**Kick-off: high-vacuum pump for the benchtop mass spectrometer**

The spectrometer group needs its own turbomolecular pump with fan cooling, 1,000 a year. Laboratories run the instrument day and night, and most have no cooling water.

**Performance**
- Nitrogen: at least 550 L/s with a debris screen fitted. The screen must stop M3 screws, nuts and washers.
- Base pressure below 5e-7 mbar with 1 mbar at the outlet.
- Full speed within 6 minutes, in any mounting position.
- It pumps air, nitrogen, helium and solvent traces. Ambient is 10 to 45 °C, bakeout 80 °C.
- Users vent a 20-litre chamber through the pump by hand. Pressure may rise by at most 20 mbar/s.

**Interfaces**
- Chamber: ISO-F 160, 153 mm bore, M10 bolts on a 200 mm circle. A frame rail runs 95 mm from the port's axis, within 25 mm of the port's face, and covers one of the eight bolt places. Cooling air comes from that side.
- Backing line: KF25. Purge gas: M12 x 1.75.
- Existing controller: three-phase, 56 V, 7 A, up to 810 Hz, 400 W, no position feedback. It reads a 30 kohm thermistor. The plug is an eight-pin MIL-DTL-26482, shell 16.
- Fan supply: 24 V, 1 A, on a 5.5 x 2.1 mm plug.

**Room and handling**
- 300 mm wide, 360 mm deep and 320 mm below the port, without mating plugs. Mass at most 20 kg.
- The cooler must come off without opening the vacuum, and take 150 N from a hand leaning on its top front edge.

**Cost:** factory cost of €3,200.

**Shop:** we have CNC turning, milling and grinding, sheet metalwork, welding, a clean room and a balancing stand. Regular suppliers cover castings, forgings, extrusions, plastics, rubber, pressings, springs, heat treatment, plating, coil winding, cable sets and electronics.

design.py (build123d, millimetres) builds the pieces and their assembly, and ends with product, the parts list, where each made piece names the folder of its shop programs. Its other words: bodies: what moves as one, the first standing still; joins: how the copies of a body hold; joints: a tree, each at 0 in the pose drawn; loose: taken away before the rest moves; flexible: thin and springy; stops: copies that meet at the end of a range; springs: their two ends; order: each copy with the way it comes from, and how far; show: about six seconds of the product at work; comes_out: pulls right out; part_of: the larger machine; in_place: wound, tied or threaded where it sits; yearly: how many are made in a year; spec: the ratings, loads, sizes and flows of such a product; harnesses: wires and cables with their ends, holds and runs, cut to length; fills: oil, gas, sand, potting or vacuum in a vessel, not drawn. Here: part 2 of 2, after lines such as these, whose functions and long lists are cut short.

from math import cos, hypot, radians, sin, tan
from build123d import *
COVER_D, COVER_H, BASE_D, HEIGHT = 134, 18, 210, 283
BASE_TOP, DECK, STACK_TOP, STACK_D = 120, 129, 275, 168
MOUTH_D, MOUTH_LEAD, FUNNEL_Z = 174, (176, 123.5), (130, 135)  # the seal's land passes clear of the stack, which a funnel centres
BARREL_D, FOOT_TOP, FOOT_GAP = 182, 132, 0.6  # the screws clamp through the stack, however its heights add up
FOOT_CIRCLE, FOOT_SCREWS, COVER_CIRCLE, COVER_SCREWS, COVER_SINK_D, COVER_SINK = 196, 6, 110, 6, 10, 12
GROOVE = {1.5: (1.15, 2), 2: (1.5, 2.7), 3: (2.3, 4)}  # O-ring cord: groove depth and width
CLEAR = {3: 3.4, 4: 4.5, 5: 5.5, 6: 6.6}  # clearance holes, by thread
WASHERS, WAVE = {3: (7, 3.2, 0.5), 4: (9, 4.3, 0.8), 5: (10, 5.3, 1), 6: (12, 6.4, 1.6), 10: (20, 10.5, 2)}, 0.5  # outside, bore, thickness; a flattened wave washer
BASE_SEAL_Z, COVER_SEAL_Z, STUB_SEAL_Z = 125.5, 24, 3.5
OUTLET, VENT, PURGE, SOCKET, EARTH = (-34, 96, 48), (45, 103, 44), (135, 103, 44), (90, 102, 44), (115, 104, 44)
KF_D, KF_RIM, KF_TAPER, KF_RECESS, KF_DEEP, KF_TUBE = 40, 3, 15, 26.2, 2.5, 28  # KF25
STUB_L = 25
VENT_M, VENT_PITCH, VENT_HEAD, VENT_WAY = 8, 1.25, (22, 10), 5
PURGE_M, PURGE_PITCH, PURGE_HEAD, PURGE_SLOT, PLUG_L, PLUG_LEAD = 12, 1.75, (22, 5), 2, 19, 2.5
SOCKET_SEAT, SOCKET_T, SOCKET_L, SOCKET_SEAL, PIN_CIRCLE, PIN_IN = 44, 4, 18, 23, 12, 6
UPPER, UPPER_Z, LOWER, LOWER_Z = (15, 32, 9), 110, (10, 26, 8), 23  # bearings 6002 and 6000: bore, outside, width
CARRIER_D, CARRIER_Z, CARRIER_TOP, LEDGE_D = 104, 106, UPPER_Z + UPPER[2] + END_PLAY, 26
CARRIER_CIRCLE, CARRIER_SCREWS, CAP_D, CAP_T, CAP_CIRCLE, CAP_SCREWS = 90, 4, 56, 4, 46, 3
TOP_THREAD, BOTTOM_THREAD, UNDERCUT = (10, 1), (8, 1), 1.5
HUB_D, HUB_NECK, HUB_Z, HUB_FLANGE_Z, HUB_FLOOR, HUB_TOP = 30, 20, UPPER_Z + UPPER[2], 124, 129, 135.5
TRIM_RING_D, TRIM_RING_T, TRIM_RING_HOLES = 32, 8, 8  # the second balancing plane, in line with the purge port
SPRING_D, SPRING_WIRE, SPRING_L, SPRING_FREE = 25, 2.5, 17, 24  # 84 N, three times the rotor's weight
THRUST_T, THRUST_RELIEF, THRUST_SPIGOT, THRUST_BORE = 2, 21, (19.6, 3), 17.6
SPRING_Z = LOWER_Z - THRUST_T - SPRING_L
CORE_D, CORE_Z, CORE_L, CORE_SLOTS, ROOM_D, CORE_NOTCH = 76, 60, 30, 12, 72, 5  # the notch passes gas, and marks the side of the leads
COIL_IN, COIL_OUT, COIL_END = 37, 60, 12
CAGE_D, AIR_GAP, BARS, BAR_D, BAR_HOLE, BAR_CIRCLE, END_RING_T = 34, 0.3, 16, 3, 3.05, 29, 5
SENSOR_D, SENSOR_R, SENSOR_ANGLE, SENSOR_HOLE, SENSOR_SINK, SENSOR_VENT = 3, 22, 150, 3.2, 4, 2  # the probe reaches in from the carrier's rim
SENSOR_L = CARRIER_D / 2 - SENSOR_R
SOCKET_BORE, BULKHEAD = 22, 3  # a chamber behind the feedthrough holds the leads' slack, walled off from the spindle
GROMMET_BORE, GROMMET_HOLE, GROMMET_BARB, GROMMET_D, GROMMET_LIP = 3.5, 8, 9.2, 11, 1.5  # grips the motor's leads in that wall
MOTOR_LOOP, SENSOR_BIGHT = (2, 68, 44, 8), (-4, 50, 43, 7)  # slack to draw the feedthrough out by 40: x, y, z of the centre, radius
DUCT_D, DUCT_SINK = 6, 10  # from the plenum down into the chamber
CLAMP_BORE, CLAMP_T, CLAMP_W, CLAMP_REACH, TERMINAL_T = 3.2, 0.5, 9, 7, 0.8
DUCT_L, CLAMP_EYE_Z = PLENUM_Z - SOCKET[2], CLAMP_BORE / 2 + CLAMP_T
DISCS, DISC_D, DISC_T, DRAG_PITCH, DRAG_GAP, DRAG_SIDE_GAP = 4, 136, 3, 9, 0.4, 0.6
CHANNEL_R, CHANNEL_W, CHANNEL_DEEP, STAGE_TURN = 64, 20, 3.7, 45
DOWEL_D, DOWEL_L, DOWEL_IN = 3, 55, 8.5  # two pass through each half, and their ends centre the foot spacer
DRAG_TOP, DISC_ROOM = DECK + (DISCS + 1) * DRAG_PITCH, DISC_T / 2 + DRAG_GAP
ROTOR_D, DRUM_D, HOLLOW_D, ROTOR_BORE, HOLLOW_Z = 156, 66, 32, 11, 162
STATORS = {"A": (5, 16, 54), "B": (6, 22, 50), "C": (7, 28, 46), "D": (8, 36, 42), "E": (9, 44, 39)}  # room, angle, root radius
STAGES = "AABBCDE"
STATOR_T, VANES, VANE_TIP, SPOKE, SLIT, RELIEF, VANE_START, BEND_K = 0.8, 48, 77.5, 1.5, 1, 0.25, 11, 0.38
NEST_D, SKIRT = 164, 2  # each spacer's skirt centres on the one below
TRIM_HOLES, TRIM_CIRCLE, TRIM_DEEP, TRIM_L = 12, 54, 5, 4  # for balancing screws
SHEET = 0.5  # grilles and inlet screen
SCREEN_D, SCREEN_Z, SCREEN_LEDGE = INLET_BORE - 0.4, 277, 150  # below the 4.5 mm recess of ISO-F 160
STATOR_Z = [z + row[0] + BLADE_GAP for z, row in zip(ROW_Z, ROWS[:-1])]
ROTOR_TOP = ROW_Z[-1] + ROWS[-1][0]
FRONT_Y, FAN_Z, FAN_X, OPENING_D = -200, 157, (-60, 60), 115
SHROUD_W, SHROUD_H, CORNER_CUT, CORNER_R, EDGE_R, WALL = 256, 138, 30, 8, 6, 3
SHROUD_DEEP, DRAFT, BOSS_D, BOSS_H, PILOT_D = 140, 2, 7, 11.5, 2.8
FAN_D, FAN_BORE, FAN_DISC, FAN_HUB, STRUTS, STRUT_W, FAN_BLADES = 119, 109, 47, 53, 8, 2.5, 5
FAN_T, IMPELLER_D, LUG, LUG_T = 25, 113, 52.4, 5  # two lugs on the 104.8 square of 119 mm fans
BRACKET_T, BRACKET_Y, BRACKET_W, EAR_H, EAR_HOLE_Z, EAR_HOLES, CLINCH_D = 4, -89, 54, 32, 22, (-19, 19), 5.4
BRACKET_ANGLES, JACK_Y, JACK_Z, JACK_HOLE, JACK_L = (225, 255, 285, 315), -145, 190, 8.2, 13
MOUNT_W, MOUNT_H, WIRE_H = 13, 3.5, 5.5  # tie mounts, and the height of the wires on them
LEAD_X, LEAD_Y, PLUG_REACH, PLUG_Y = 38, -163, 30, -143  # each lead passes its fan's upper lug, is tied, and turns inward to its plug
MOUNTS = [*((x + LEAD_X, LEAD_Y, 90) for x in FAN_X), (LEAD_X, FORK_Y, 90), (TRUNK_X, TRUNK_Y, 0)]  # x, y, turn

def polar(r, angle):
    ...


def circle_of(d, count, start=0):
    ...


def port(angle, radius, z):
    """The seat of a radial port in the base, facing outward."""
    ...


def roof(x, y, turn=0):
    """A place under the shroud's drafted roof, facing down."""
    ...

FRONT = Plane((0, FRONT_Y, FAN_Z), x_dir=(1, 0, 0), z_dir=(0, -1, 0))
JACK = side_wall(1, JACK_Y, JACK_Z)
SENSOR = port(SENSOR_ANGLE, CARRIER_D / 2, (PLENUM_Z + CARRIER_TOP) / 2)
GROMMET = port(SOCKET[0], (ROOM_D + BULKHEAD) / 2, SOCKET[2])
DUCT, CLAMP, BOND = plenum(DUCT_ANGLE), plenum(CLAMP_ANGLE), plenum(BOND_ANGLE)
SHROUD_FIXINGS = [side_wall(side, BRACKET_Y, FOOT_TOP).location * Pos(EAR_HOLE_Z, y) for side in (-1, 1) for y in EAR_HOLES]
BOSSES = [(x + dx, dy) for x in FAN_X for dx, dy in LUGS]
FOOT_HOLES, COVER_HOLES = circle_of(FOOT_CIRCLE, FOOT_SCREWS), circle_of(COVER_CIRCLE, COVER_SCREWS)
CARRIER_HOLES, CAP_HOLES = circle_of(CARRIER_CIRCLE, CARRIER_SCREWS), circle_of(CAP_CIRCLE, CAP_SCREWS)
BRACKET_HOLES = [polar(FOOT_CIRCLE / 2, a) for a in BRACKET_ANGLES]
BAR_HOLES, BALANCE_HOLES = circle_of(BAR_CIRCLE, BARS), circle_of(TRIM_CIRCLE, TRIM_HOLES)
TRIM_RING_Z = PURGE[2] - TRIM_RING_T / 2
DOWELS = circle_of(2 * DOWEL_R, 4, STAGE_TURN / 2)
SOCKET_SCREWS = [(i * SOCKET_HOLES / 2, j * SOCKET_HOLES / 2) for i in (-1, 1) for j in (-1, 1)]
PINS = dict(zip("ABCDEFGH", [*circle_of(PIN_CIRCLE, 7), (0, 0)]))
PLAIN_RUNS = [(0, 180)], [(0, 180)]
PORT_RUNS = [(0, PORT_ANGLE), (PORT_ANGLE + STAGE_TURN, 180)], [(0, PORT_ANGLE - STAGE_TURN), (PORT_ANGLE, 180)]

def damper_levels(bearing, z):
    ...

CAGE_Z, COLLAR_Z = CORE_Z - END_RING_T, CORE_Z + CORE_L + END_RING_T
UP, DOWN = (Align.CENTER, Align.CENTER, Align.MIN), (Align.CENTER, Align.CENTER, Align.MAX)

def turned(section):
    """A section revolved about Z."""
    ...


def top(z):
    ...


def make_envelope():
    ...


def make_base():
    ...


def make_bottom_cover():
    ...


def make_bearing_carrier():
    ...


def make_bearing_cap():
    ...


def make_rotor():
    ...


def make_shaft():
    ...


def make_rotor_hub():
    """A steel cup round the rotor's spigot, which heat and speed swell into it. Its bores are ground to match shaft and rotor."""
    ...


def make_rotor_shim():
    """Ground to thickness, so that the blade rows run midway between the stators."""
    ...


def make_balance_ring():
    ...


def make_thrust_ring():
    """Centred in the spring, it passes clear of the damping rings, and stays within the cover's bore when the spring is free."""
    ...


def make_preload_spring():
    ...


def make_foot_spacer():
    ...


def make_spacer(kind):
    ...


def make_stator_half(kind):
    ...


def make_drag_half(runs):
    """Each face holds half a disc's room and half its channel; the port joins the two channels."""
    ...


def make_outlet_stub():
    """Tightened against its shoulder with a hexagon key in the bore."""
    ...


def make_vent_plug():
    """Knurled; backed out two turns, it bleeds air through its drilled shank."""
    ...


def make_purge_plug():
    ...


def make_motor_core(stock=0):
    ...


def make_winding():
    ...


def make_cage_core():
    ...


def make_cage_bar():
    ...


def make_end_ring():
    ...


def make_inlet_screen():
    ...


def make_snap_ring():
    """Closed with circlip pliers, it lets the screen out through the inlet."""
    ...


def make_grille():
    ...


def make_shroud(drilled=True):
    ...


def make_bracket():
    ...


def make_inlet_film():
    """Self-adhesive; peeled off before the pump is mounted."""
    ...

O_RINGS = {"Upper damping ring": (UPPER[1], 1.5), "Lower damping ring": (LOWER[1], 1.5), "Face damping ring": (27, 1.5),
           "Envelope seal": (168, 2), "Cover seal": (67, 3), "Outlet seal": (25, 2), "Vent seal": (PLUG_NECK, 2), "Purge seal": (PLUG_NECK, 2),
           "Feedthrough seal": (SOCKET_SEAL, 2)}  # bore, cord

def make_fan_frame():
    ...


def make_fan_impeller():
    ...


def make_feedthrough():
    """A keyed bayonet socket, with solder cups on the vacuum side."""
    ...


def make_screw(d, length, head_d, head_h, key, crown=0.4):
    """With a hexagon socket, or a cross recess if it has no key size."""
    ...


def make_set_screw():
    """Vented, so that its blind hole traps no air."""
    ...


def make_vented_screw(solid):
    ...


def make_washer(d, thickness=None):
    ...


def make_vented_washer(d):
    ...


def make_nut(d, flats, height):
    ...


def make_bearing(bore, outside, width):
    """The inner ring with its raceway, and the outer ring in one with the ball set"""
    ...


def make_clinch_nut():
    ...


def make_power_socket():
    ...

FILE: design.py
def make_tie_mount():
    with BuildPart() as mount:
        Box(MOUNT_W, MOUNT_W, 1.2, align=UP)
        Box(6, 4, MOUNT_H, align=UP)
        with Locations(top(1.2)):
            Box(3, 4, 1.3, align=UP, mode=Mode.SUBTRACT)
    return mount.part


def make_grommet():
    """Pushed in from one side with the leads in it: its tapered barb springs out behind the wall."""
    wall, end = BULKHEAD / 2, BULKHEAD / 2 + GROMMET_LIP
    return turned(([(GROMMET_HOLE - 1, -end), (GROMMET_BARB, -wall), (GROMMET_HOLE, -wall), (GROMMET_HOLE, wall), (GROMMET_D, wall), (GROMMET_D, end, 1)],
                   [(GROMMET_BORE, -end, 0.5), (GROMMET_BORE, end, 0.5)]))


def make_lead_clamp():
    with BuildPart() as clamp:
        with BuildSketch(Plane.XZ):
            with Locations((CLAMP_W / 2, 0)):
                Rectangle(CLAMP_REACH + CLAMP_W / 2, 2 * CLAMP_T, align=(Align.MAX, Align.MIN))
            with Locations((-CLAMP_REACH, CLAMP_EYE_Z)):
                Circle(CLAMP_BORE / 2 + CLAMP_T)
                Circle(CLAMP_BORE / 2, mode=Mode.SUBTRACT)
        extrude(amount=CLAMP_W / 2, both=True)
        Hole(CLEAR[4] / 2)
    return clamp.part


def make_outlet_cap():
    """Its thin lip springs into the centring recess."""
    lip = KF_RECESS + 0.3
    return turned(([(lip, -2, 0.3), (lip, 0), (KF_D, 0), (KF_D, 1)], [(lip - 2, -2), (lip - 2, 0), (0, 0), (0, 1)]))


def make_o_ring(name, stretched_to=None):
    bore, cord = O_RINGS[name]
    return Torus(((stretched_to or bore) + cord) / 2, cord / 2)


def names(piece, count, first=1):
    return [f"{piece}-{i}" for i in range(first, first + count)]


def put(copies, way=(0, 0, 1), travel=40):
    return {"put": [copies] if isinstance(copies, str) else copies, "from": list(Vector(way)), "travel": travel}


def made(material, finish, *pieces):
    return {name: {"folder": name.lower().replace(" ", "_"), "material": material, "finish": finish} for name in pieces}


def special(name, *threads):
    """A stainless fastener for vacuum; a thread is (male, d, pitch, z of its far end)."""
    return {"bought": name, "material": "stainless steel 304", "finish": "stainless steel",
            "threads": [{"male": male, "d": d, "pitch": pitch, "from": [0, 0, 0], "to": [0, 0, z]} for male, d, pitch, z in threads]}


def wire_end(by, at, out, **more):
    return {"by": by, "at": list(at), "out": list(Vector(out).normalized()), **more}


def hold(at, along, **how):
    return {"at": list(at), "along": list(along.normalized()), **how}


def tie(mount):
    place = roof(*MOUNTS[mount - 1]).offset(WIRE_H)
    return hold(place.origin, place.x_dir, tie=f"Tie mount-{mount}")


def slack(x, y, z, radius, angle):
    """Points round an upright loop in the chamber, from its bottom inward through an angle."""
    return [[x, y - radius * sin(radians(a)), z - radius * cos(radians(a))] for a in range(0, angle + 1, 45)]


# Each drag layer's port lies over the start of the channel below; the stators' split lines alternate
DRAG_TURNS = [225 + i * STAGE_TURN for i in range(DISCS + 1)]
STATOR_TURNS = [90 * (i % 2) for i in range(len(STAGES))]

if __name__ == "__main__":
    stator = {kind: make_stator_half(kind) for kind in STATORS}
    stators = {kind: [Pos(0, 0, z) * Rot(0, 0, turn + half) * stator[kind]
                      for k, z, turn in zip(STAGES, STATOR_Z, STATOR_TURNS) if k == kind for half in (0, 180)] for kind in STATORS}
    spacers = {kind: [Pos(0, 0, z + STATOR_T) * make_spacer(kind) for k, z in zip(STAGES, STATOR_Z) if k == kind] for kind in STATORS}
    layers = [Pos(0, 0, DECK + i * DRAG_PITCH) * Rot(0, 0, turn) for i, turn in enumerate(DRAG_TURNS)]
    port_half, plain_half = make_drag_half(PORT_RUNS), make_drag_half(PLAIN_RUNS)
    upper, lower = make_bearing(*UPPER), make_bearing(*LOWER)
    end_ring, bar = make_end_ring(), make_cage_bar()
    grille, frame, impeller = make_grille(), make_fan_frame(), make_fan_impeller()
    m3, m5, m6 = make_screw(3, 10, 5.5, 3, 2.5), make_screw(5, 16, 8.5, 5, 4), make_screw(6, 25, 10, 6, 5)
    outlet, vent, purge, socket, earth = (port(*p).location for p in (OUTLET, VENT, PURGE, SOCKET, EARTH))
    on_washers = [place * Pos(0, 0, WASHERS[4][2]) for place in (*SHROUD_FIXINGS, earth)]
    on_floor = [CLAMP.offset(2 * CLAMP_T).location, BOND.offset(TERMINAL_T).location]
    fans = [FRONT.location * Pos(x, 0, -WALL - SHEET) for x in FAN_X]
    assembly = Compound(children=[
        make_base(),  # Base-1
        make_envelope(),  # Envelope-1
        make_bottom_cover(),  # Bottom cover-1
        make_bearing_carrier(),  # Bearing carrier-1
        Pos(0, 0, CARRIER_TOP) * make_bearing_cap(),  # Bearing cap-1
        make_rotor(),  # Rotor-1
        make_shaft(),  # Shaft-1
        make_rotor_hub(),  # Rotor hub-1
        Pos(0, 0, HUB_FLOOR) * make_rotor_shim(),  # Rotor shim-1
        Pos(0, 0, TRIM_RING_Z) * make_balance_ring(),  # Balance ring-1
        Pos(0, 0, HOLLOW_Z) * make_vented_washer(10),  # Rotor washer-1
        Pos(0, 0, HOLLOW_Z + WASHERS[10][2]) * make_nut(10, 16, 10),  # Rotor nut-1
        Pos(0, 0, LOWER_Z - 8) * make_nut(8, 13, 8),  # Shaft nut-1
        *[Pos(*p, ROTOR_TOP) * make_set_screw() for p in circle_of(TRIM_CIRCLE, 2, 90)],  # Balance screw
        port(PURGE[0], TRIM_RING_D / 2, PURGE[2]).location * make_set_screw(),  # Balance screw-3
        Pos(0, 0, UPPER_Z) * upper[0],  # Upper bearing inner-1
        Pos(0, 0, UPPER_Z) * upper[1],  # Upper bearing outer-1
        Pos(0, 0, LOWER_Z) * lower[0],  # Lower bearing inner-1
        Pos(0, 0, LOWER_Z) * lower[1],  # Lower bearing outer-1
        *[Pos(0, 0, z) * make_o_ring("Upper damping ring") for z in damper_levels(UPPER, UPPER_Z)],  # Upper damping ring
        *[Pos(0, 0, z) * make_o_ring("Lower damping ring") for z in damper_levels(LOWER, LOWER_Z)],  # Lower damping ring
        *[Pos(0, 0, z) * make_o_ring("Face damping ring") for z in (UPPER_Z - GROOVE[1.5][0] / 2, HUB_Z + GROOVE[1.5][0] / 2)],  # Face damping ring
        Pos(0, 0, LOWER_Z - THRUST_T) * make_thrust_ring(),  # Thrust ring-1
        Pos(0, 0, SPRING_Z) * make_preload_spring(),  # Preload spring-1
        Pos(0, 0, CORE_Z) * make_motor_core(),  # Motor core-1
        Pos(0, 0, CORE_Z) * make_winding(),  # Winding-1
        Pos(0, 0, CORE_Z) * make_cage_core(),  # Cage core-1
        *[Pos(0, 0, z) * end_ring for z in (CAGE_Z, CORE_Z + CORE_L)],  # End ring
        *[Pos(*p, CAGE_Z) * bar for p in BAR_HOLES],  # Cage bar
        SENSOR.location * Cylinder(SENSOR_D / 2, SENSOR_L, align=DOWN),  # Thermistor-1
        *[place * port_half for place in layers],  # Drag port half
        *[place * Rot(0, 0, 180) * plain_half for place in layers],  # Drag plain half
        *[Pos(*p, DECK - DOWEL_IN) * Cylinder(DOWEL_D / 2, DOWEL_L, align=UP) for p in DOWELS],  # Dowel
        Pos(0, 0, DRAG_TOP + SKIRT) * make_foot_spacer(),  # Foot spacer-1
        *stators["A"],  # Stator half A
        *stators["B"],  # Stator half B
        *stators["C"],  # Stator half C
        *stators["D"],  # Stator half D
        *stators["E"],  # Stator half E
        *spacers["A"],  # Spacer A
        *spacers["B"],  # Spacer B
        *spacers["C"],  # Spacer C
        *spacers["D"],  # Spacer D
        *spacers["E"],  # Spacer E
        Pos(0, 0, SCREEN_Z) * make_inlet_screen(),  # Inlet screen-1
        Pos(0, 0, SCREEN_Z + SHEET) * make_snap_ring(),  # Snap ring-1
        Pos(0, 0, HEIGHT) * make_inlet_film(),  # Inlet film-1
        Pos(0, 0, BASE_SEAL_Z) * make_o_ring("Envelope seal", MOUTH_D - 2 * GROOVE[2][0]),  # Envelope seal-1
        Pos(0, 0, COVER_SEAL_Z) * make_o_ring("Cover seal"),  # Cover seal-1
        *[Pos(*p, FOOT_TOP) * make_washer(6) for p in FOOT_HOLES],  # Envelope washer
        *[Pos(*p, FOOT_TOP + WASHERS[6][2]) * m6 for p in FOOT_HOLES],  # Envelope screw
        *[Pos(*p, COVER_SINK) * Rot(180, 0, 0) * m5 for p in COVER_HOLES],  # Cover screw
        *[Pos(*p, CARRIER_TOP) * make_washer(5, WAVE) for p in CARRIER_HOLES],  # Carrier washer
        *[Pos(*p, CARRIER_TOP + WAVE) * make_vented_screw(m5) for p in CARRIER_HOLES],  # Carrier screw
        *[Pos(*p, CARRIER_TOP + CAP_T) * make_washer(3, WAVE) for p in CAP_HOLES],  # Cap washer
        *[Pos(*p, CARRIER_TOP + CAP_T + WAVE) * m3 for p in CAP_HOLES],  # Cap screw
        outlet * make_outlet_stub(),  # Outlet stub-1
        outlet * Pos(0, 0, STUB_SEAL_Z) * make_o_ring("Outlet seal"),  # Outlet seal-1
        outlet * Pos(0, 0, STUB_L) * make_outlet_cap(),  # Outlet cap-1
        vent * make_vent_plug(),  # Vent plug-1
        vent * Pos(0, 0, -GROOVE[2][0] / 2) * make_o_ring("Vent seal"),  # Vent seal-1
        purge * make_purge_plug(),  # Purge plug-1
        purge * Pos(0, 0, -GROOVE[2][0] / 2) * make_o_ring("Purge seal"),  # Purge seal-1
        socket * make_feedthrough(),  # Feedthrough-1
        socket * Pos(0, 0, GROOVE[2][0] / 2) * make_o_ring("Feedthrough seal"),  # Feedthrough seal-1
        *[socket * Pos(*p, SOCKET_T) * m3 for p in SOCKET_SCREWS],  # Feedthrough screw
        GROMMET.location * make_grommet(),  # Grommet-1
        CLAMP.location * make_lead_clamp(),  # Lead clamp-1
        *[place * make_washer(4, WAVE) for place in on_floor],  # Wiring washer
        *[place * Pos(0, 0, WAVE) * make_vented_screw(make_screw(4, 10, 7, 4, 3)) for place in on_floor],  # Wiring screw
        Pos(0, 0, FOOT_TOP) * make_bracket(),  # Bracket-1
        *[Pos(*p, FOOT_TOP + BRACKET_T) * make_washer(5, WAVE) for p in BRACKET_HOLES],  # Bracket washer
        *[Pos(*p, FOOT_TOP + BRACKET_T + WAVE) * make_screw(5, 12, 8.5, 5, 4) for p in BRACKET_HOLES],  # Bracket screw
        *[place * Pos(0, 0, -WALL - BRACKET_T) * Rot(180, 0, 0) * make_clinch_nut() for place in SHROUD_FIXINGS],  # Clinch nut
        FRONT.location * make_shroud(),  # Shroud-1
        *[place * make_washer(4) for place in (*SHROUD_FIXINGS, earth)],  # Plain washer
        *[place * make_washer(4, WAVE) for place in on_washers],  # Wave washer
        *[place * Pos(0, 0, WAVE) * make_screw(4, 10, 7.6, 2.2, 2.5, 1.9) for place in on_washers[:-1]],  # Shroud screw
        on_washers[-1] * Pos(0, 0, WAVE) * make_screw(4, 10, 7, 4, 3),  # Earth screw-1
        *[place * grille for place in fans],  # Grille
        *[place * frame for place in fans],  # Fan frame
        *[place * Pos(0, 0, 1 - FAN_T) * Rot(0, 0, 30) * impeller for place in fans],  # Fan impeller
        *[FRONT.location * Pos(*p, -WALL - BOSS_H - LUG_T) * Rot(180, 0, 0) * make_screw(3.5, 16, 6.6, 2.9, None, 1.5) for p in BOSSES],  # Fan screw
        JACK.location * make_power_socket(),  # Power socket-1
        JACK.location * Pos(0, 0, -WALL - 4) * make_nut(8, 13, 4),  # Socket nut-1
        *[roof(*p).location * make_tie_mount() for p in MOUNTS],  # Tie mount
    ])

FAN = "axial fan 119 x 25, round frame, brushless 24 V 5 W, with sleeved leads and a JST SM plug"
BEARING = "hybrid deep-groove ball bearing {} x {} x {} for 60,000 rpm, P4, C3, silicon nitride balls, PEEK cage, vacuum grease for life"
BELOW, BEHIND, Z = (0, 0, -1), (0, 1, 0), [0, 0, 1]
OUT, AIR, GAS, PLUG, GROUND = (port(*p) for p in (OUTLET, VENT, PURGE, SOCKET, EARTH))
FASTENERS = {"Envelope washer": "ISO7089 M6", "Plain washer": "ISO7089 M4", "Wiring washer": "DIN137 M4",
             "Wave washer": "DIN137 M4", "Cap washer": "DIN137 M3", "Carrier washer": "DIN137 M5", "Bracket washer": "DIN137 M5",
             "Dowel": "ISO2338 3x55", "Earth screw": "ISO4762 M4x10", "Envelope screw": "ISO4762 M6x25", "Cover screw": "ISO4762 M5x16",
             "Cap screw": "ISO4762 M3x10", "Feedthrough screw": "ISO4762 M3x10", "Bracket screw": "ISO4762 M5x12",
             "Clinch nut": "CLINCH M4", "Shroud screw": "ISO7380 M4x10", "Fan screw": "TAPPING 3.5x16", "Socket nut": "ISO4035 M8x1"}


def stack_steps():
    """The stators go round the rotor in halves, from the bottom up."""
    for i, turn in enumerate(DRAG_TURNS, 1):
        yield put(f"Drag port half-{i}", polar(1, turn + 90), 100)
        yield put(f"Drag plain half-{i}", polar(1, turn - 90), 100)
    yield put(names("Dowel", len(DOWELS)), travel=160)
    yield put("Foot spacer-1", travel=110)
    for i, (kind, turn) in enumerate(zip(STAGES, STATOR_TURNS)):
        before = STAGES[:i].count(kind)
        yield put(f"Stator half {kind}-{2 * before + 1}", polar(1, turn + 90), 100)
        yield put(f"Stator half {kind}-{2 * before + 2}", polar(1, turn - 90), 100)
        yield put(f"Spacer {kind}-{before + 1}", travel=110)


# Harnesses
PHASES = [("U", "B", "brown"), ("V", "C", "black"), ("W", "D", "grey")]  # net, pin, colour; in this sequence the rotor turns anticlockwise
FAN_WIRES = [("+24V", 1, "AWG24 red"), ("0V", 2, "AWG24 blue")]
PHASE_AMPS, FAN_AMPS = 7, 0.21  # on the ramp; each fan, on a supply that the controller limits to 1 A
FAN_SIDES = {"left": (1, -1), "right": (2, 1)}  # copy, way from the fork


def cups(pins):
    """Soldered after threading, with the feedthrough held off; then washed free of flux and sleeved in PTFE. G and H are spare."""
    tips = {pin: PLUG.from_local_coords((*PINS[pin], -PIN_IN)) for pin in pins}
    return wire_end("solder", sum(tips.values(), Vector()) / len(tips), -PLUG.z_dir, on="Feedthrough-1", pins={pin: list(at) for pin, at in tips.items()})


def motor_harness():
    """The leads go from the end turns straight into the grommet, so that no slack lies near the balance ring."""
    return {
        "name": "Motor", "after": "Grommet-1",
        "ends": {"socket": cups([pin for _, pin, _ in PHASES]),
                 "winding": wire_end("lead", (0, COIL_OUT / 2 - 4, CORE_Z - COIL_END), (0, 1, -1), on="Winding-1", row=[1, 0, 0])},
        "holds": {"grommet": hold(GROMMET.origin, GROMMET.z_dir, by="Grommet-1")},
        "runs": [["socket", 105, *slack(*MOTOR_LOOP, 360), "grommet", 13, "winding"]],
        "wires": [[net, f"socket.{pin}", f"winding.{i}", f"AWG18 PTFE {colour}", PHASE_AMPS] for i, (net, pin, colour) in enumerate(PHASES, 1)]}


def sensor_harness():
    """Laid in the open plenum and fed down the duct in a PTFE sleeve, away from the winding. The earth's ring is crimped and uninsulated."""
    duct = [list(DUCT.offset(z).origin) for z in (SOCKET_BORE / 3 - DUCT_L, DUCT_D)]
    return {
        "name": "Sensor and earth", "after": "Wiring screw-1",
        "ends": {"socket": cups("AEF"), "sensor": wire_end("lead", SENSOR.origin, SENSOR.z_dir, on="Thermistor-1"),
                 "earth": wire_end("ring M4", BOND.origin, -BOND.y_dir, on="Wiring screw-2", row=Z)},
        "holds": {"clamp": hold(CLAMP.from_local_coords((-CLAMP_REACH, 0, CLAMP_EYE_Z)), CLAMP.y_dir, by="Lead clamp-1")},
        "runs": [{"via": ["socket", 160, *slack(*SENSOR_BIGHT, 180), *duct, "clamp"], "cover": "white sleeve", "dressed": True},
                 {"via": ["clamp", 40, "sensor"], "cover": "twisted"}, ["clamp", 55, "earth"]],
        "wires": [*[[f"NTC{i}", f"socket.{pin}", f"sensor.{i}", "AWG26 PTFE white", 0.001] for i, pin in enumerate("AF", 1)],
                  ["PE", "socket.E", "earth.1", "AWG18 PTFE green-yellow"]]}


def fan_plug(side, facing, **more):
    """One half of a fan's latching plug pair, whose wires go to the fan (1) or to the fork (-1). Either fan fits either branch."""
    copy, way = FAN_SIDES[side]
    place = roof(FAN_X[copy - 1] + LEAD_X - way * PLUG_REACH, PLUG_Y).offset(WIRE_H)
    return wire_end("JST SM 2", place.origin, (facing * way, 0, 0), row=list(-place.y_dir), **more)


def fan_harness(side):
    """The fan's own lead comes out at the end of the strut under its upper lug."""
    copy, _ = FAN_SIDES[side]
    fan = Plane(FRONT.location * Pos(FAN_X[copy - 1], 0, -WALL - SHEET))
    past_lug = fan.from_local_coords((LEAD_X, LUG, -BOSS_H))
    return {
        "name": f"{side.title()} fan", "after": "Tie mount-1",
        "ends": {"fan": wire_end("lead", fan.from_local_coords((*polar(FAN_D / 2, 45), -3)), (0, 1, 2), on=f"Fan frame-{copy}"),
                 "plug": fan_plug(side, 1, mates=f"Fan supply.{side}")},
        "holds": {"tie": tie(copy)},
        "runs": [{"via": ["fan", 42, list(past_lug), "tie", 35, "plug"], "cover": "sleeve"}],
        "wires": [[net, f"plug.{pin}", f"fan.{pin}", wire, FAN_AMPS] for net, pin, wire in FAN_WIRES]}


def fan_supply_harness():
    """Made on the bench, plus on the centre pin: each eye of the socket takes two wires under heat-shrink. The housings go on behind the nut."""
    return {
        "name": "Fan supply", "after": "Tie mount-1",
        "ends": {"socket": wire_end("solder", JACK.offset(-JACK_L).origin, -JACK.z_dir, on="Power socket-1", pitch=4, row=Z),
                 **{side: fan_plug(side, -1, mates=f"{side.title()} fan.plug", fitted_in_place=True) for side in FAN_SIDES}},
        "holds": {"fork": tie(3), "trunk": tie(4)},
        "runs": [{"via": via, "cover": "sleeve"} for via in (["socket", 65, "trunk", 50, "fork"], *(["fork", 30, side] for side in FAN_SIDES))],
        "wires": [[net, f"socket.{pin}", f"{side}.{pin}", wire, FAN_AMPS] for side in FAN_SIDES for net, pin, wire in FAN_WIRES]}


product = {
    "name": "Turbomolecular pump with twin-fan cooling",
    "yearly": 1000,
    "part_of": "mass spectrometer, which holds the controller",  # stands on its cover as delivered, and hangs by its inlet in use
    "pieces": {
        **made("aluminium 6061-T6", "aluminium", "Base", "Envelope", "Bottom cover", "Bearing carrier", "Bearing cap",
               "Drag port half", "Drag plain half", "Foot spacer", *[f"Spacer {kind}" for kind in STATORS]),
        **made("stainless steel 304", "stainless steel", "Rotor shim", "Thrust ring", "Preload spring", "Inlet screen", "Outlet stub",
               "Vent plug", "Purge plug", "Grille", *[f"Stator half {kind}" for kind in STATORS]),
        **made("aluminium 7075-T6", "aluminium", "Rotor"),  # its bar is an upset forging
        **made("stainless steel 17-4PH", "stainless steel", "Shaft"),
        **made("stainless steel 420", "stainless steel", "Rotor hub", "Balance ring"),
        "Snap ring": {"folder": "snap_ring", "material": "stainless spring steel 301", "finish": "stainless steel", "flexible": True},
        **made("electrical steel NO20", "steel", "Motor core", "Cage core"),
        **made("copper winding", "copper", "Winding"),
        **made("copper CuCr1Zr", "copper", "End ring"),  # aged as the brazing furnace cools
        **made("copper OFHC", "copper", "Cage bar"),
        **made("aluminium 5052-H32", "black anodised aluminium", "Bracket"),
        **made("ABS", "#c4c2b0 plastic", "Shroud"),
        **made("PVC", "#3a3840 plastic", "Inlet film"),
        **{name: {"bought": size, "finish": "stainless steel"} for name, size in FASTENERS.items()},
        **{name: special(f"all-metal lock nut M{d}x{pitch} to ISO 10513, silver-plated", (False, d, pitch, d))
           for name, (d, pitch) in (("Rotor nut", TOP_THREAD), ("Shaft nut", BOTTOM_THREAD))},
        "Rotor washer": special("vented washer M10"),
        "Carrier screw": special("vented socket cap screw M5x16", (True, 5, 0.8, -16)),
        "Wiring screw": special("vented socket cap screw M4x10", (True, 4, 0.7, -10)),
        "Balance screw": special("vented set screw M3x4 with locking thread", (True, 3, 0.5, -TRIM_L)),  # as many as the balance asks
        **{name: {"bought": f"ORING {bore}x{cord}", "material": "rubber FKM", "finish": "black rubber"} for name, (bore, cord) in O_RINGS.items()},
        **{f"{name} bearing {race}": {"bought": BEARING.format(*size), "material": "stainless steel 440C", "finish": "steel"}
           for name, size in (("Upper", UPPER), ("Lower", LOWER)) for race in ("inner", "outer")},
        "Thermistor": {"bought": "NTC thermistor probe 3 x 30, 30 kohm, with twisted AWG26 PTFE leads", "finish": "white ceramic", "grams": 0.8},
        "Feedthrough": {"bought": "hermetic 8-pin feedthrough connector, MIL-DTL-26482 16-8, solder cups, 10 A",
                        "material": "stainless steel 304", "finish": "stainless steel", "grams": 40},
        "Outlet cap": {"bought": "KF25 dust cap", "material": "LDPE", "finish": "#9c9aa6 plastic", "grams": 1.5, "flexible": True},
        "Tie mount": {"bought": "self-adhesive cable tie mount 13 x 13", "material": "PA6", "finish": "black plastic", "grams": 0.4},
        "Grommet": {"bought": "push-in grommet, bore 3.5, for a hole of 8 in a wall of 3", "material": "rubber FKM", "finish": "black rubber", "grams": 0.6},
        "Lead clamp": {"bought": "P-clip 3.2 for M4", "material": "stainless steel 304", "finish": "stainless steel", "grams": 1},
        "Fan frame": {"bought": FAN, "material": "PBT-GF30", "finish": "#8d8072 plastic", "grams": 115},
        "Fan impeller": {"bought": FAN, "material": "PA6-GF30", "finish": "black plastic", "grams": 60},
        "Power socket": {"bought": "JACK 5.5x2.1"}},  # rated 30 V and 3 A, with solder eyes for 1 mm2
    "bodies": {
        "pump": ["Base-1"],
        "rotor": ["Rotor-1", "Shaft-1", "Rotor hub-1", "Rotor shim-1", "Rotor washer-1", "Rotor nut-1", "Shaft nut-1", "Upper bearing inner-1", "Lower bearing inner-1",
                  "Cage core-1", *names("End ring", 2), *names("Cage bar", BARS), "Balance ring-1", *names("Balance screw", 3)],
        "left fan": ["Fan impeller-1"], "right fan": ["Fan impeller-2"], "vent": ["Vent plug-1"], "purge": ["Purge plug-1"],
        "film": ["Inlet film-1"], "cap": ["Outlet cap-1"]},
    "joins": [
        # The cage, the balance ring and the motor core are shrunk together with their mates, not pressed
        *[[copy, "Shaft-1", "press"] for copy in ("Rotor hub-1", "Cage core-1", *names("End ring", 2), "Balance ring-1", "Upper bearing inner-1", "Lower bearing inner-1")],
        ["Rotor-1", "Rotor hub-1", "press"], ["Motor core-1", "Base-1", "press"], ["Snap ring-1", "Envelope-1", "snap"], ["Grommet-1", "Base-1", "snap"],
        *[[bar, other, "braze"] for bar in names("Cage bar", BARS) for other in ("Cage core-1", *names("End ring", 2))],
        *[[nut, "Bracket-1", "press"] for nut in names("Clinch nut", 4)],
        ["Winding-1", "Motor core-1", "glue"],  # wound into lined slots and impregnated
        ["Thermistor-1", "Bearing carrier-1", "glue"],  # bedded in vacuum epoxy, which drives the air out through the cross hole
        *[[mount, "Shroud-1", "glue"] for mount in names("Tie mount", len(MOUNTS))]],  # acrylic adhesive for 85 C, on the degreased roof
    "joints": [
        {"name": "rotor", "type": "hinge", "on": "pump", "moves": "rotor", "at": [0, 0, UPPER_Z], "axis": Z},
        *[{"name": fan, "type": "hinge", "on": "pump", "moves": fan, "at": [x, FRONT_Y + FAN_T / 2, FAN_Z], "axis": [0, -1, 0]} for fan, x in zip(("left fan", "right fan"), FAN_X)],
        *[{"name": name, "type": "screw", "on": "pump", "moves": name, "at": list(seat.origin), "axis": list(seat.z_dir), "pitch": pitch,
           "range": [0, 360 * PLUG_L / pitch], "comes_out": True} for name, seat, pitch in (("vent", AIR, VENT_PITCH), ("purge", GAS, PURGE_PITCH))],
        {"name": "film", "type": "slide", "on": "pump", "moves": "film", "at": [0, 0, HEIGHT], "axis": Z, "range": [0, 150], "loose": True},
        {"name": "cap", "type": "slide", "on": "pump", "moves": "cap", "at": list(OUT.offset(STUB_L).origin), "axis": list(OUT.z_dir), "range": [0, 40], "loose": True}],
    "stops": [{"joint": "vent", "at": 0, "between": ["Vent plug-1", "Base-1"]}, {"joint": "purge", "at": 0, "between": ["Purge plug-1", "Base-1"]}],
    # The spring lifts the rotor through the thrust ring and the lower outer ring, which slide a few tenths
    "springs": [{"copy": "Preload spring-1", "from": ["pump", [0, 0, SPRING_Z]], "to": ["pump", [0, 0, SPRING_Z + SPRING_L]]}],
    "fills": [{"in": copy, "of": "vacuum grease", "litres": 0.0001} for copy in ("Bearing carrier-1", "Bottom cover-1")],  # between the damping rings
    # The controller's cable, the fans' supply and the earth lead under the outer earth screw belong to the instrument
    "harnesses": [motor_harness(), sensor_harness(), fan_supply_harness(), *map(fan_harness, FAN_SIDES)],
    "order": [
        {"group": "cage", "steps": [put("Cage core-1"), put("End ring-1", BELOW), put("End ring-2"), put(names("Cage bar", BARS), travel=50)]},
        {"group": "spindle", "steps": [put("Shaft-1"), put("@cage", BELOW, 90), put("Balance ring-1", BELOW, 50)]},
        {"group": "motor", "steps": [put("Motor core-1"), {"put": ["Winding-1"], "in_place": "wound"}]},
        {"group": "carrier", "steps": [put("Bearing carrier-1"), put("Face damping ring-1"), put(names("Upper damping ring", 2)), put("Thermistor-1", SENSOR.z_dir)]},
        {"group": "cover", "steps": [put("Bottom cover-1"), put("Cover seal-1"), put(names("Lower damping ring", 2)), put("Preload spring-1"), put("Thrust ring-1")]},
        {"group": "outlet", "steps": [put("Outlet stub-1"), put("Outlet seal-1", -OUT.z_dir)]},
        {"group": "feedthrough", "steps": [put("Feedthrough-1"), put("Feedthrough seal-1", -PLUG.z_dir)]},
        {"group": "bracket", "steps": [put("Bracket-1"), *[put(f"Clinch nut-{i}", -Plane(p).z_dir, 10) for i, p in enumerate(SHROUD_FIXINGS, 1)]]},
        {"group": "cooler", "steps": [put("Shroud-1"), put(names("Grille", 2), BEHIND, 150), *[put([f"Fan frame-{i}", f"Fan impeller-{i}"], BEHIND, 150) for i in (1, 2)],
                                      put(names("Fan screw", 4), BEHIND, 150), put("Power socket-1", JACK.z_dir), put("Socket nut-1", -JACK.z_dir, 20),
                                      put(names("Tie mount", len(MOUNTS)), BELOW, 20)]},
        # Once the base has cooled, the motor's leads are led out through the chamber, and the grommet slides down them into the wall
        put("Base-1"), put("@motor", travel=100), put("Grommet-1", PLUG.z_dir, 80), put("@spindle", travel=130), put("@carrier", travel=100),
        put(names("Carrier washer", CARRIER_SCREWS)), put(names("Carrier screw", CARRIER_SCREWS)),
        put("Lead clamp-1"), put(names("Wiring washer", 2)), put(names("Wiring screw", 2)),
        # The slack is folded into the chamber, inside the seal, as the feedthrough goes home with its keyway up; then insulation and earth are tested
        put("@feedthrough", PLUG.z_dir), put(names("Feedthrough screw", 4), PLUG.z_dir),
        put(["Upper bearing inner-1", "Upper bearing outer-1"], travel=80), put("Face damping ring-2", travel=70), put("Bearing cap-1", travel=70),
        put(names("Cap washer", CAP_SCREWS)), put(names("Cap screw", CAP_SCREWS)), put(["Lower bearing inner-1", "Lower bearing outer-1"], BELOW),
        # The top thread draws hub and rotor home cold, with 3 and 2 kN, and their nut is tightened to 10 kN
        # For service, a bridge screwed to the balancing holes bears on the shaft's end and lifts the rotor out
        put("Rotor hub-1", travel=70), put("Rotor shim-1", travel=60), put("Rotor-1", travel=60), put("Rotor washer-1", travel=120), put("Rotor nut-1", travel=120),

        put("Shaft nut-1", BELOW), put("@cover", BELOW), put(names("Cover screw", COVER_SCREWS), BELOW),
        put("Envelope seal-1", travel=160), *stack_steps(), put("Envelope-1", travel=170),
        *[{"put": [f"Envelope {part}-{i}"], "path": [[0, 0, 30], [*p, 0]]} for i, p in enumerate(FOOT_HOLES, 1) for part in ("washer", "screw")],
        put("@outlet", OUT.z_dir), put("Vent seal-1", AIR.z_dir), put("Vent plug-1", AIR.z_dir),
        *[put(copy, GROUND.z_dir) for copy in ("Plain washer-5", "Wave washer-5", "Earth screw-1")],
        # Between runs on the test stand, the whole spindle is trimmed in two planes: through the inlet and through the purge port
        put(names("Balance screw", 2)), put("Balance screw-3", GAS.z_dir, 100), put("Purge seal-1", GAS.z_dir), put("Purge plug-1", GAS.z_dir),
        put("Inlet screen-1"), put("Snap ring-1"),
        {"put": ["@bracket"], "path": [[0, 0, 12], [0, -80, 0]]}, put(names("Bracket washer", 4)), put(names("Bracket screw", 4)),
        put("@cooler", FRONT.z_dir, 80),
        *[put(f"{part}-{i}", Plane(p).z_dir) for i, p in enumerate(SHROUD_FIXINGS, 1) for part in ("Plain washer", "Wave washer", "Shroud screw")],
        put("Outlet cap-1", OUT.z_dir), put("Inlet film-1")],
    "show": [{"move": {"film": 150, "cap": 40}, "seconds": 1},
             {"move": {"rotor": 540, "left fan": 1080, "right fan": 1080}, "seconds": 4, "steady": True},
             {"move": {"vent": 720}, "seconds": 1}],
    "spec": {
        "mates": [["Envelope-1", "ISO-F160 flange", [0, 0, HEIGHT], Z], ["Outlet stub-1", "KF25 flange", list(OUT.offset(STUB_L).origin), list(OUT.z_dir)]],
        "vacuum": ["Envelope-1", "Base-1", "Bottom cover-1", "Outlet stub-1"], "mbar": 1e-7, "bake_c": 80, "meets": ["air", "N2", "He"],
        "range_c": [10, 45], "rpm": 48000, "volts": 56, "watts": 400, "grams": 18000,  # the motor on its ramp; the fans take 24 V besides
        "loads": [{"in": "Envelope-1", "bar": 1},  # the air presses from outside
                  {"on": "Shroud-1", "newtons": 150, "way": list(BELOW), "at": [0, FRONT_Y + EDGE_R, FAN_Z + SHROUD_H / 2]}],  # a leaning hand, with the inlet bolted to its chamber
        "flows": [{"of": "nitrogen", "in": [0, 0, HEIGHT - 3], "out": list(OUT.offset(STUB_L - 6).origin)}]}}
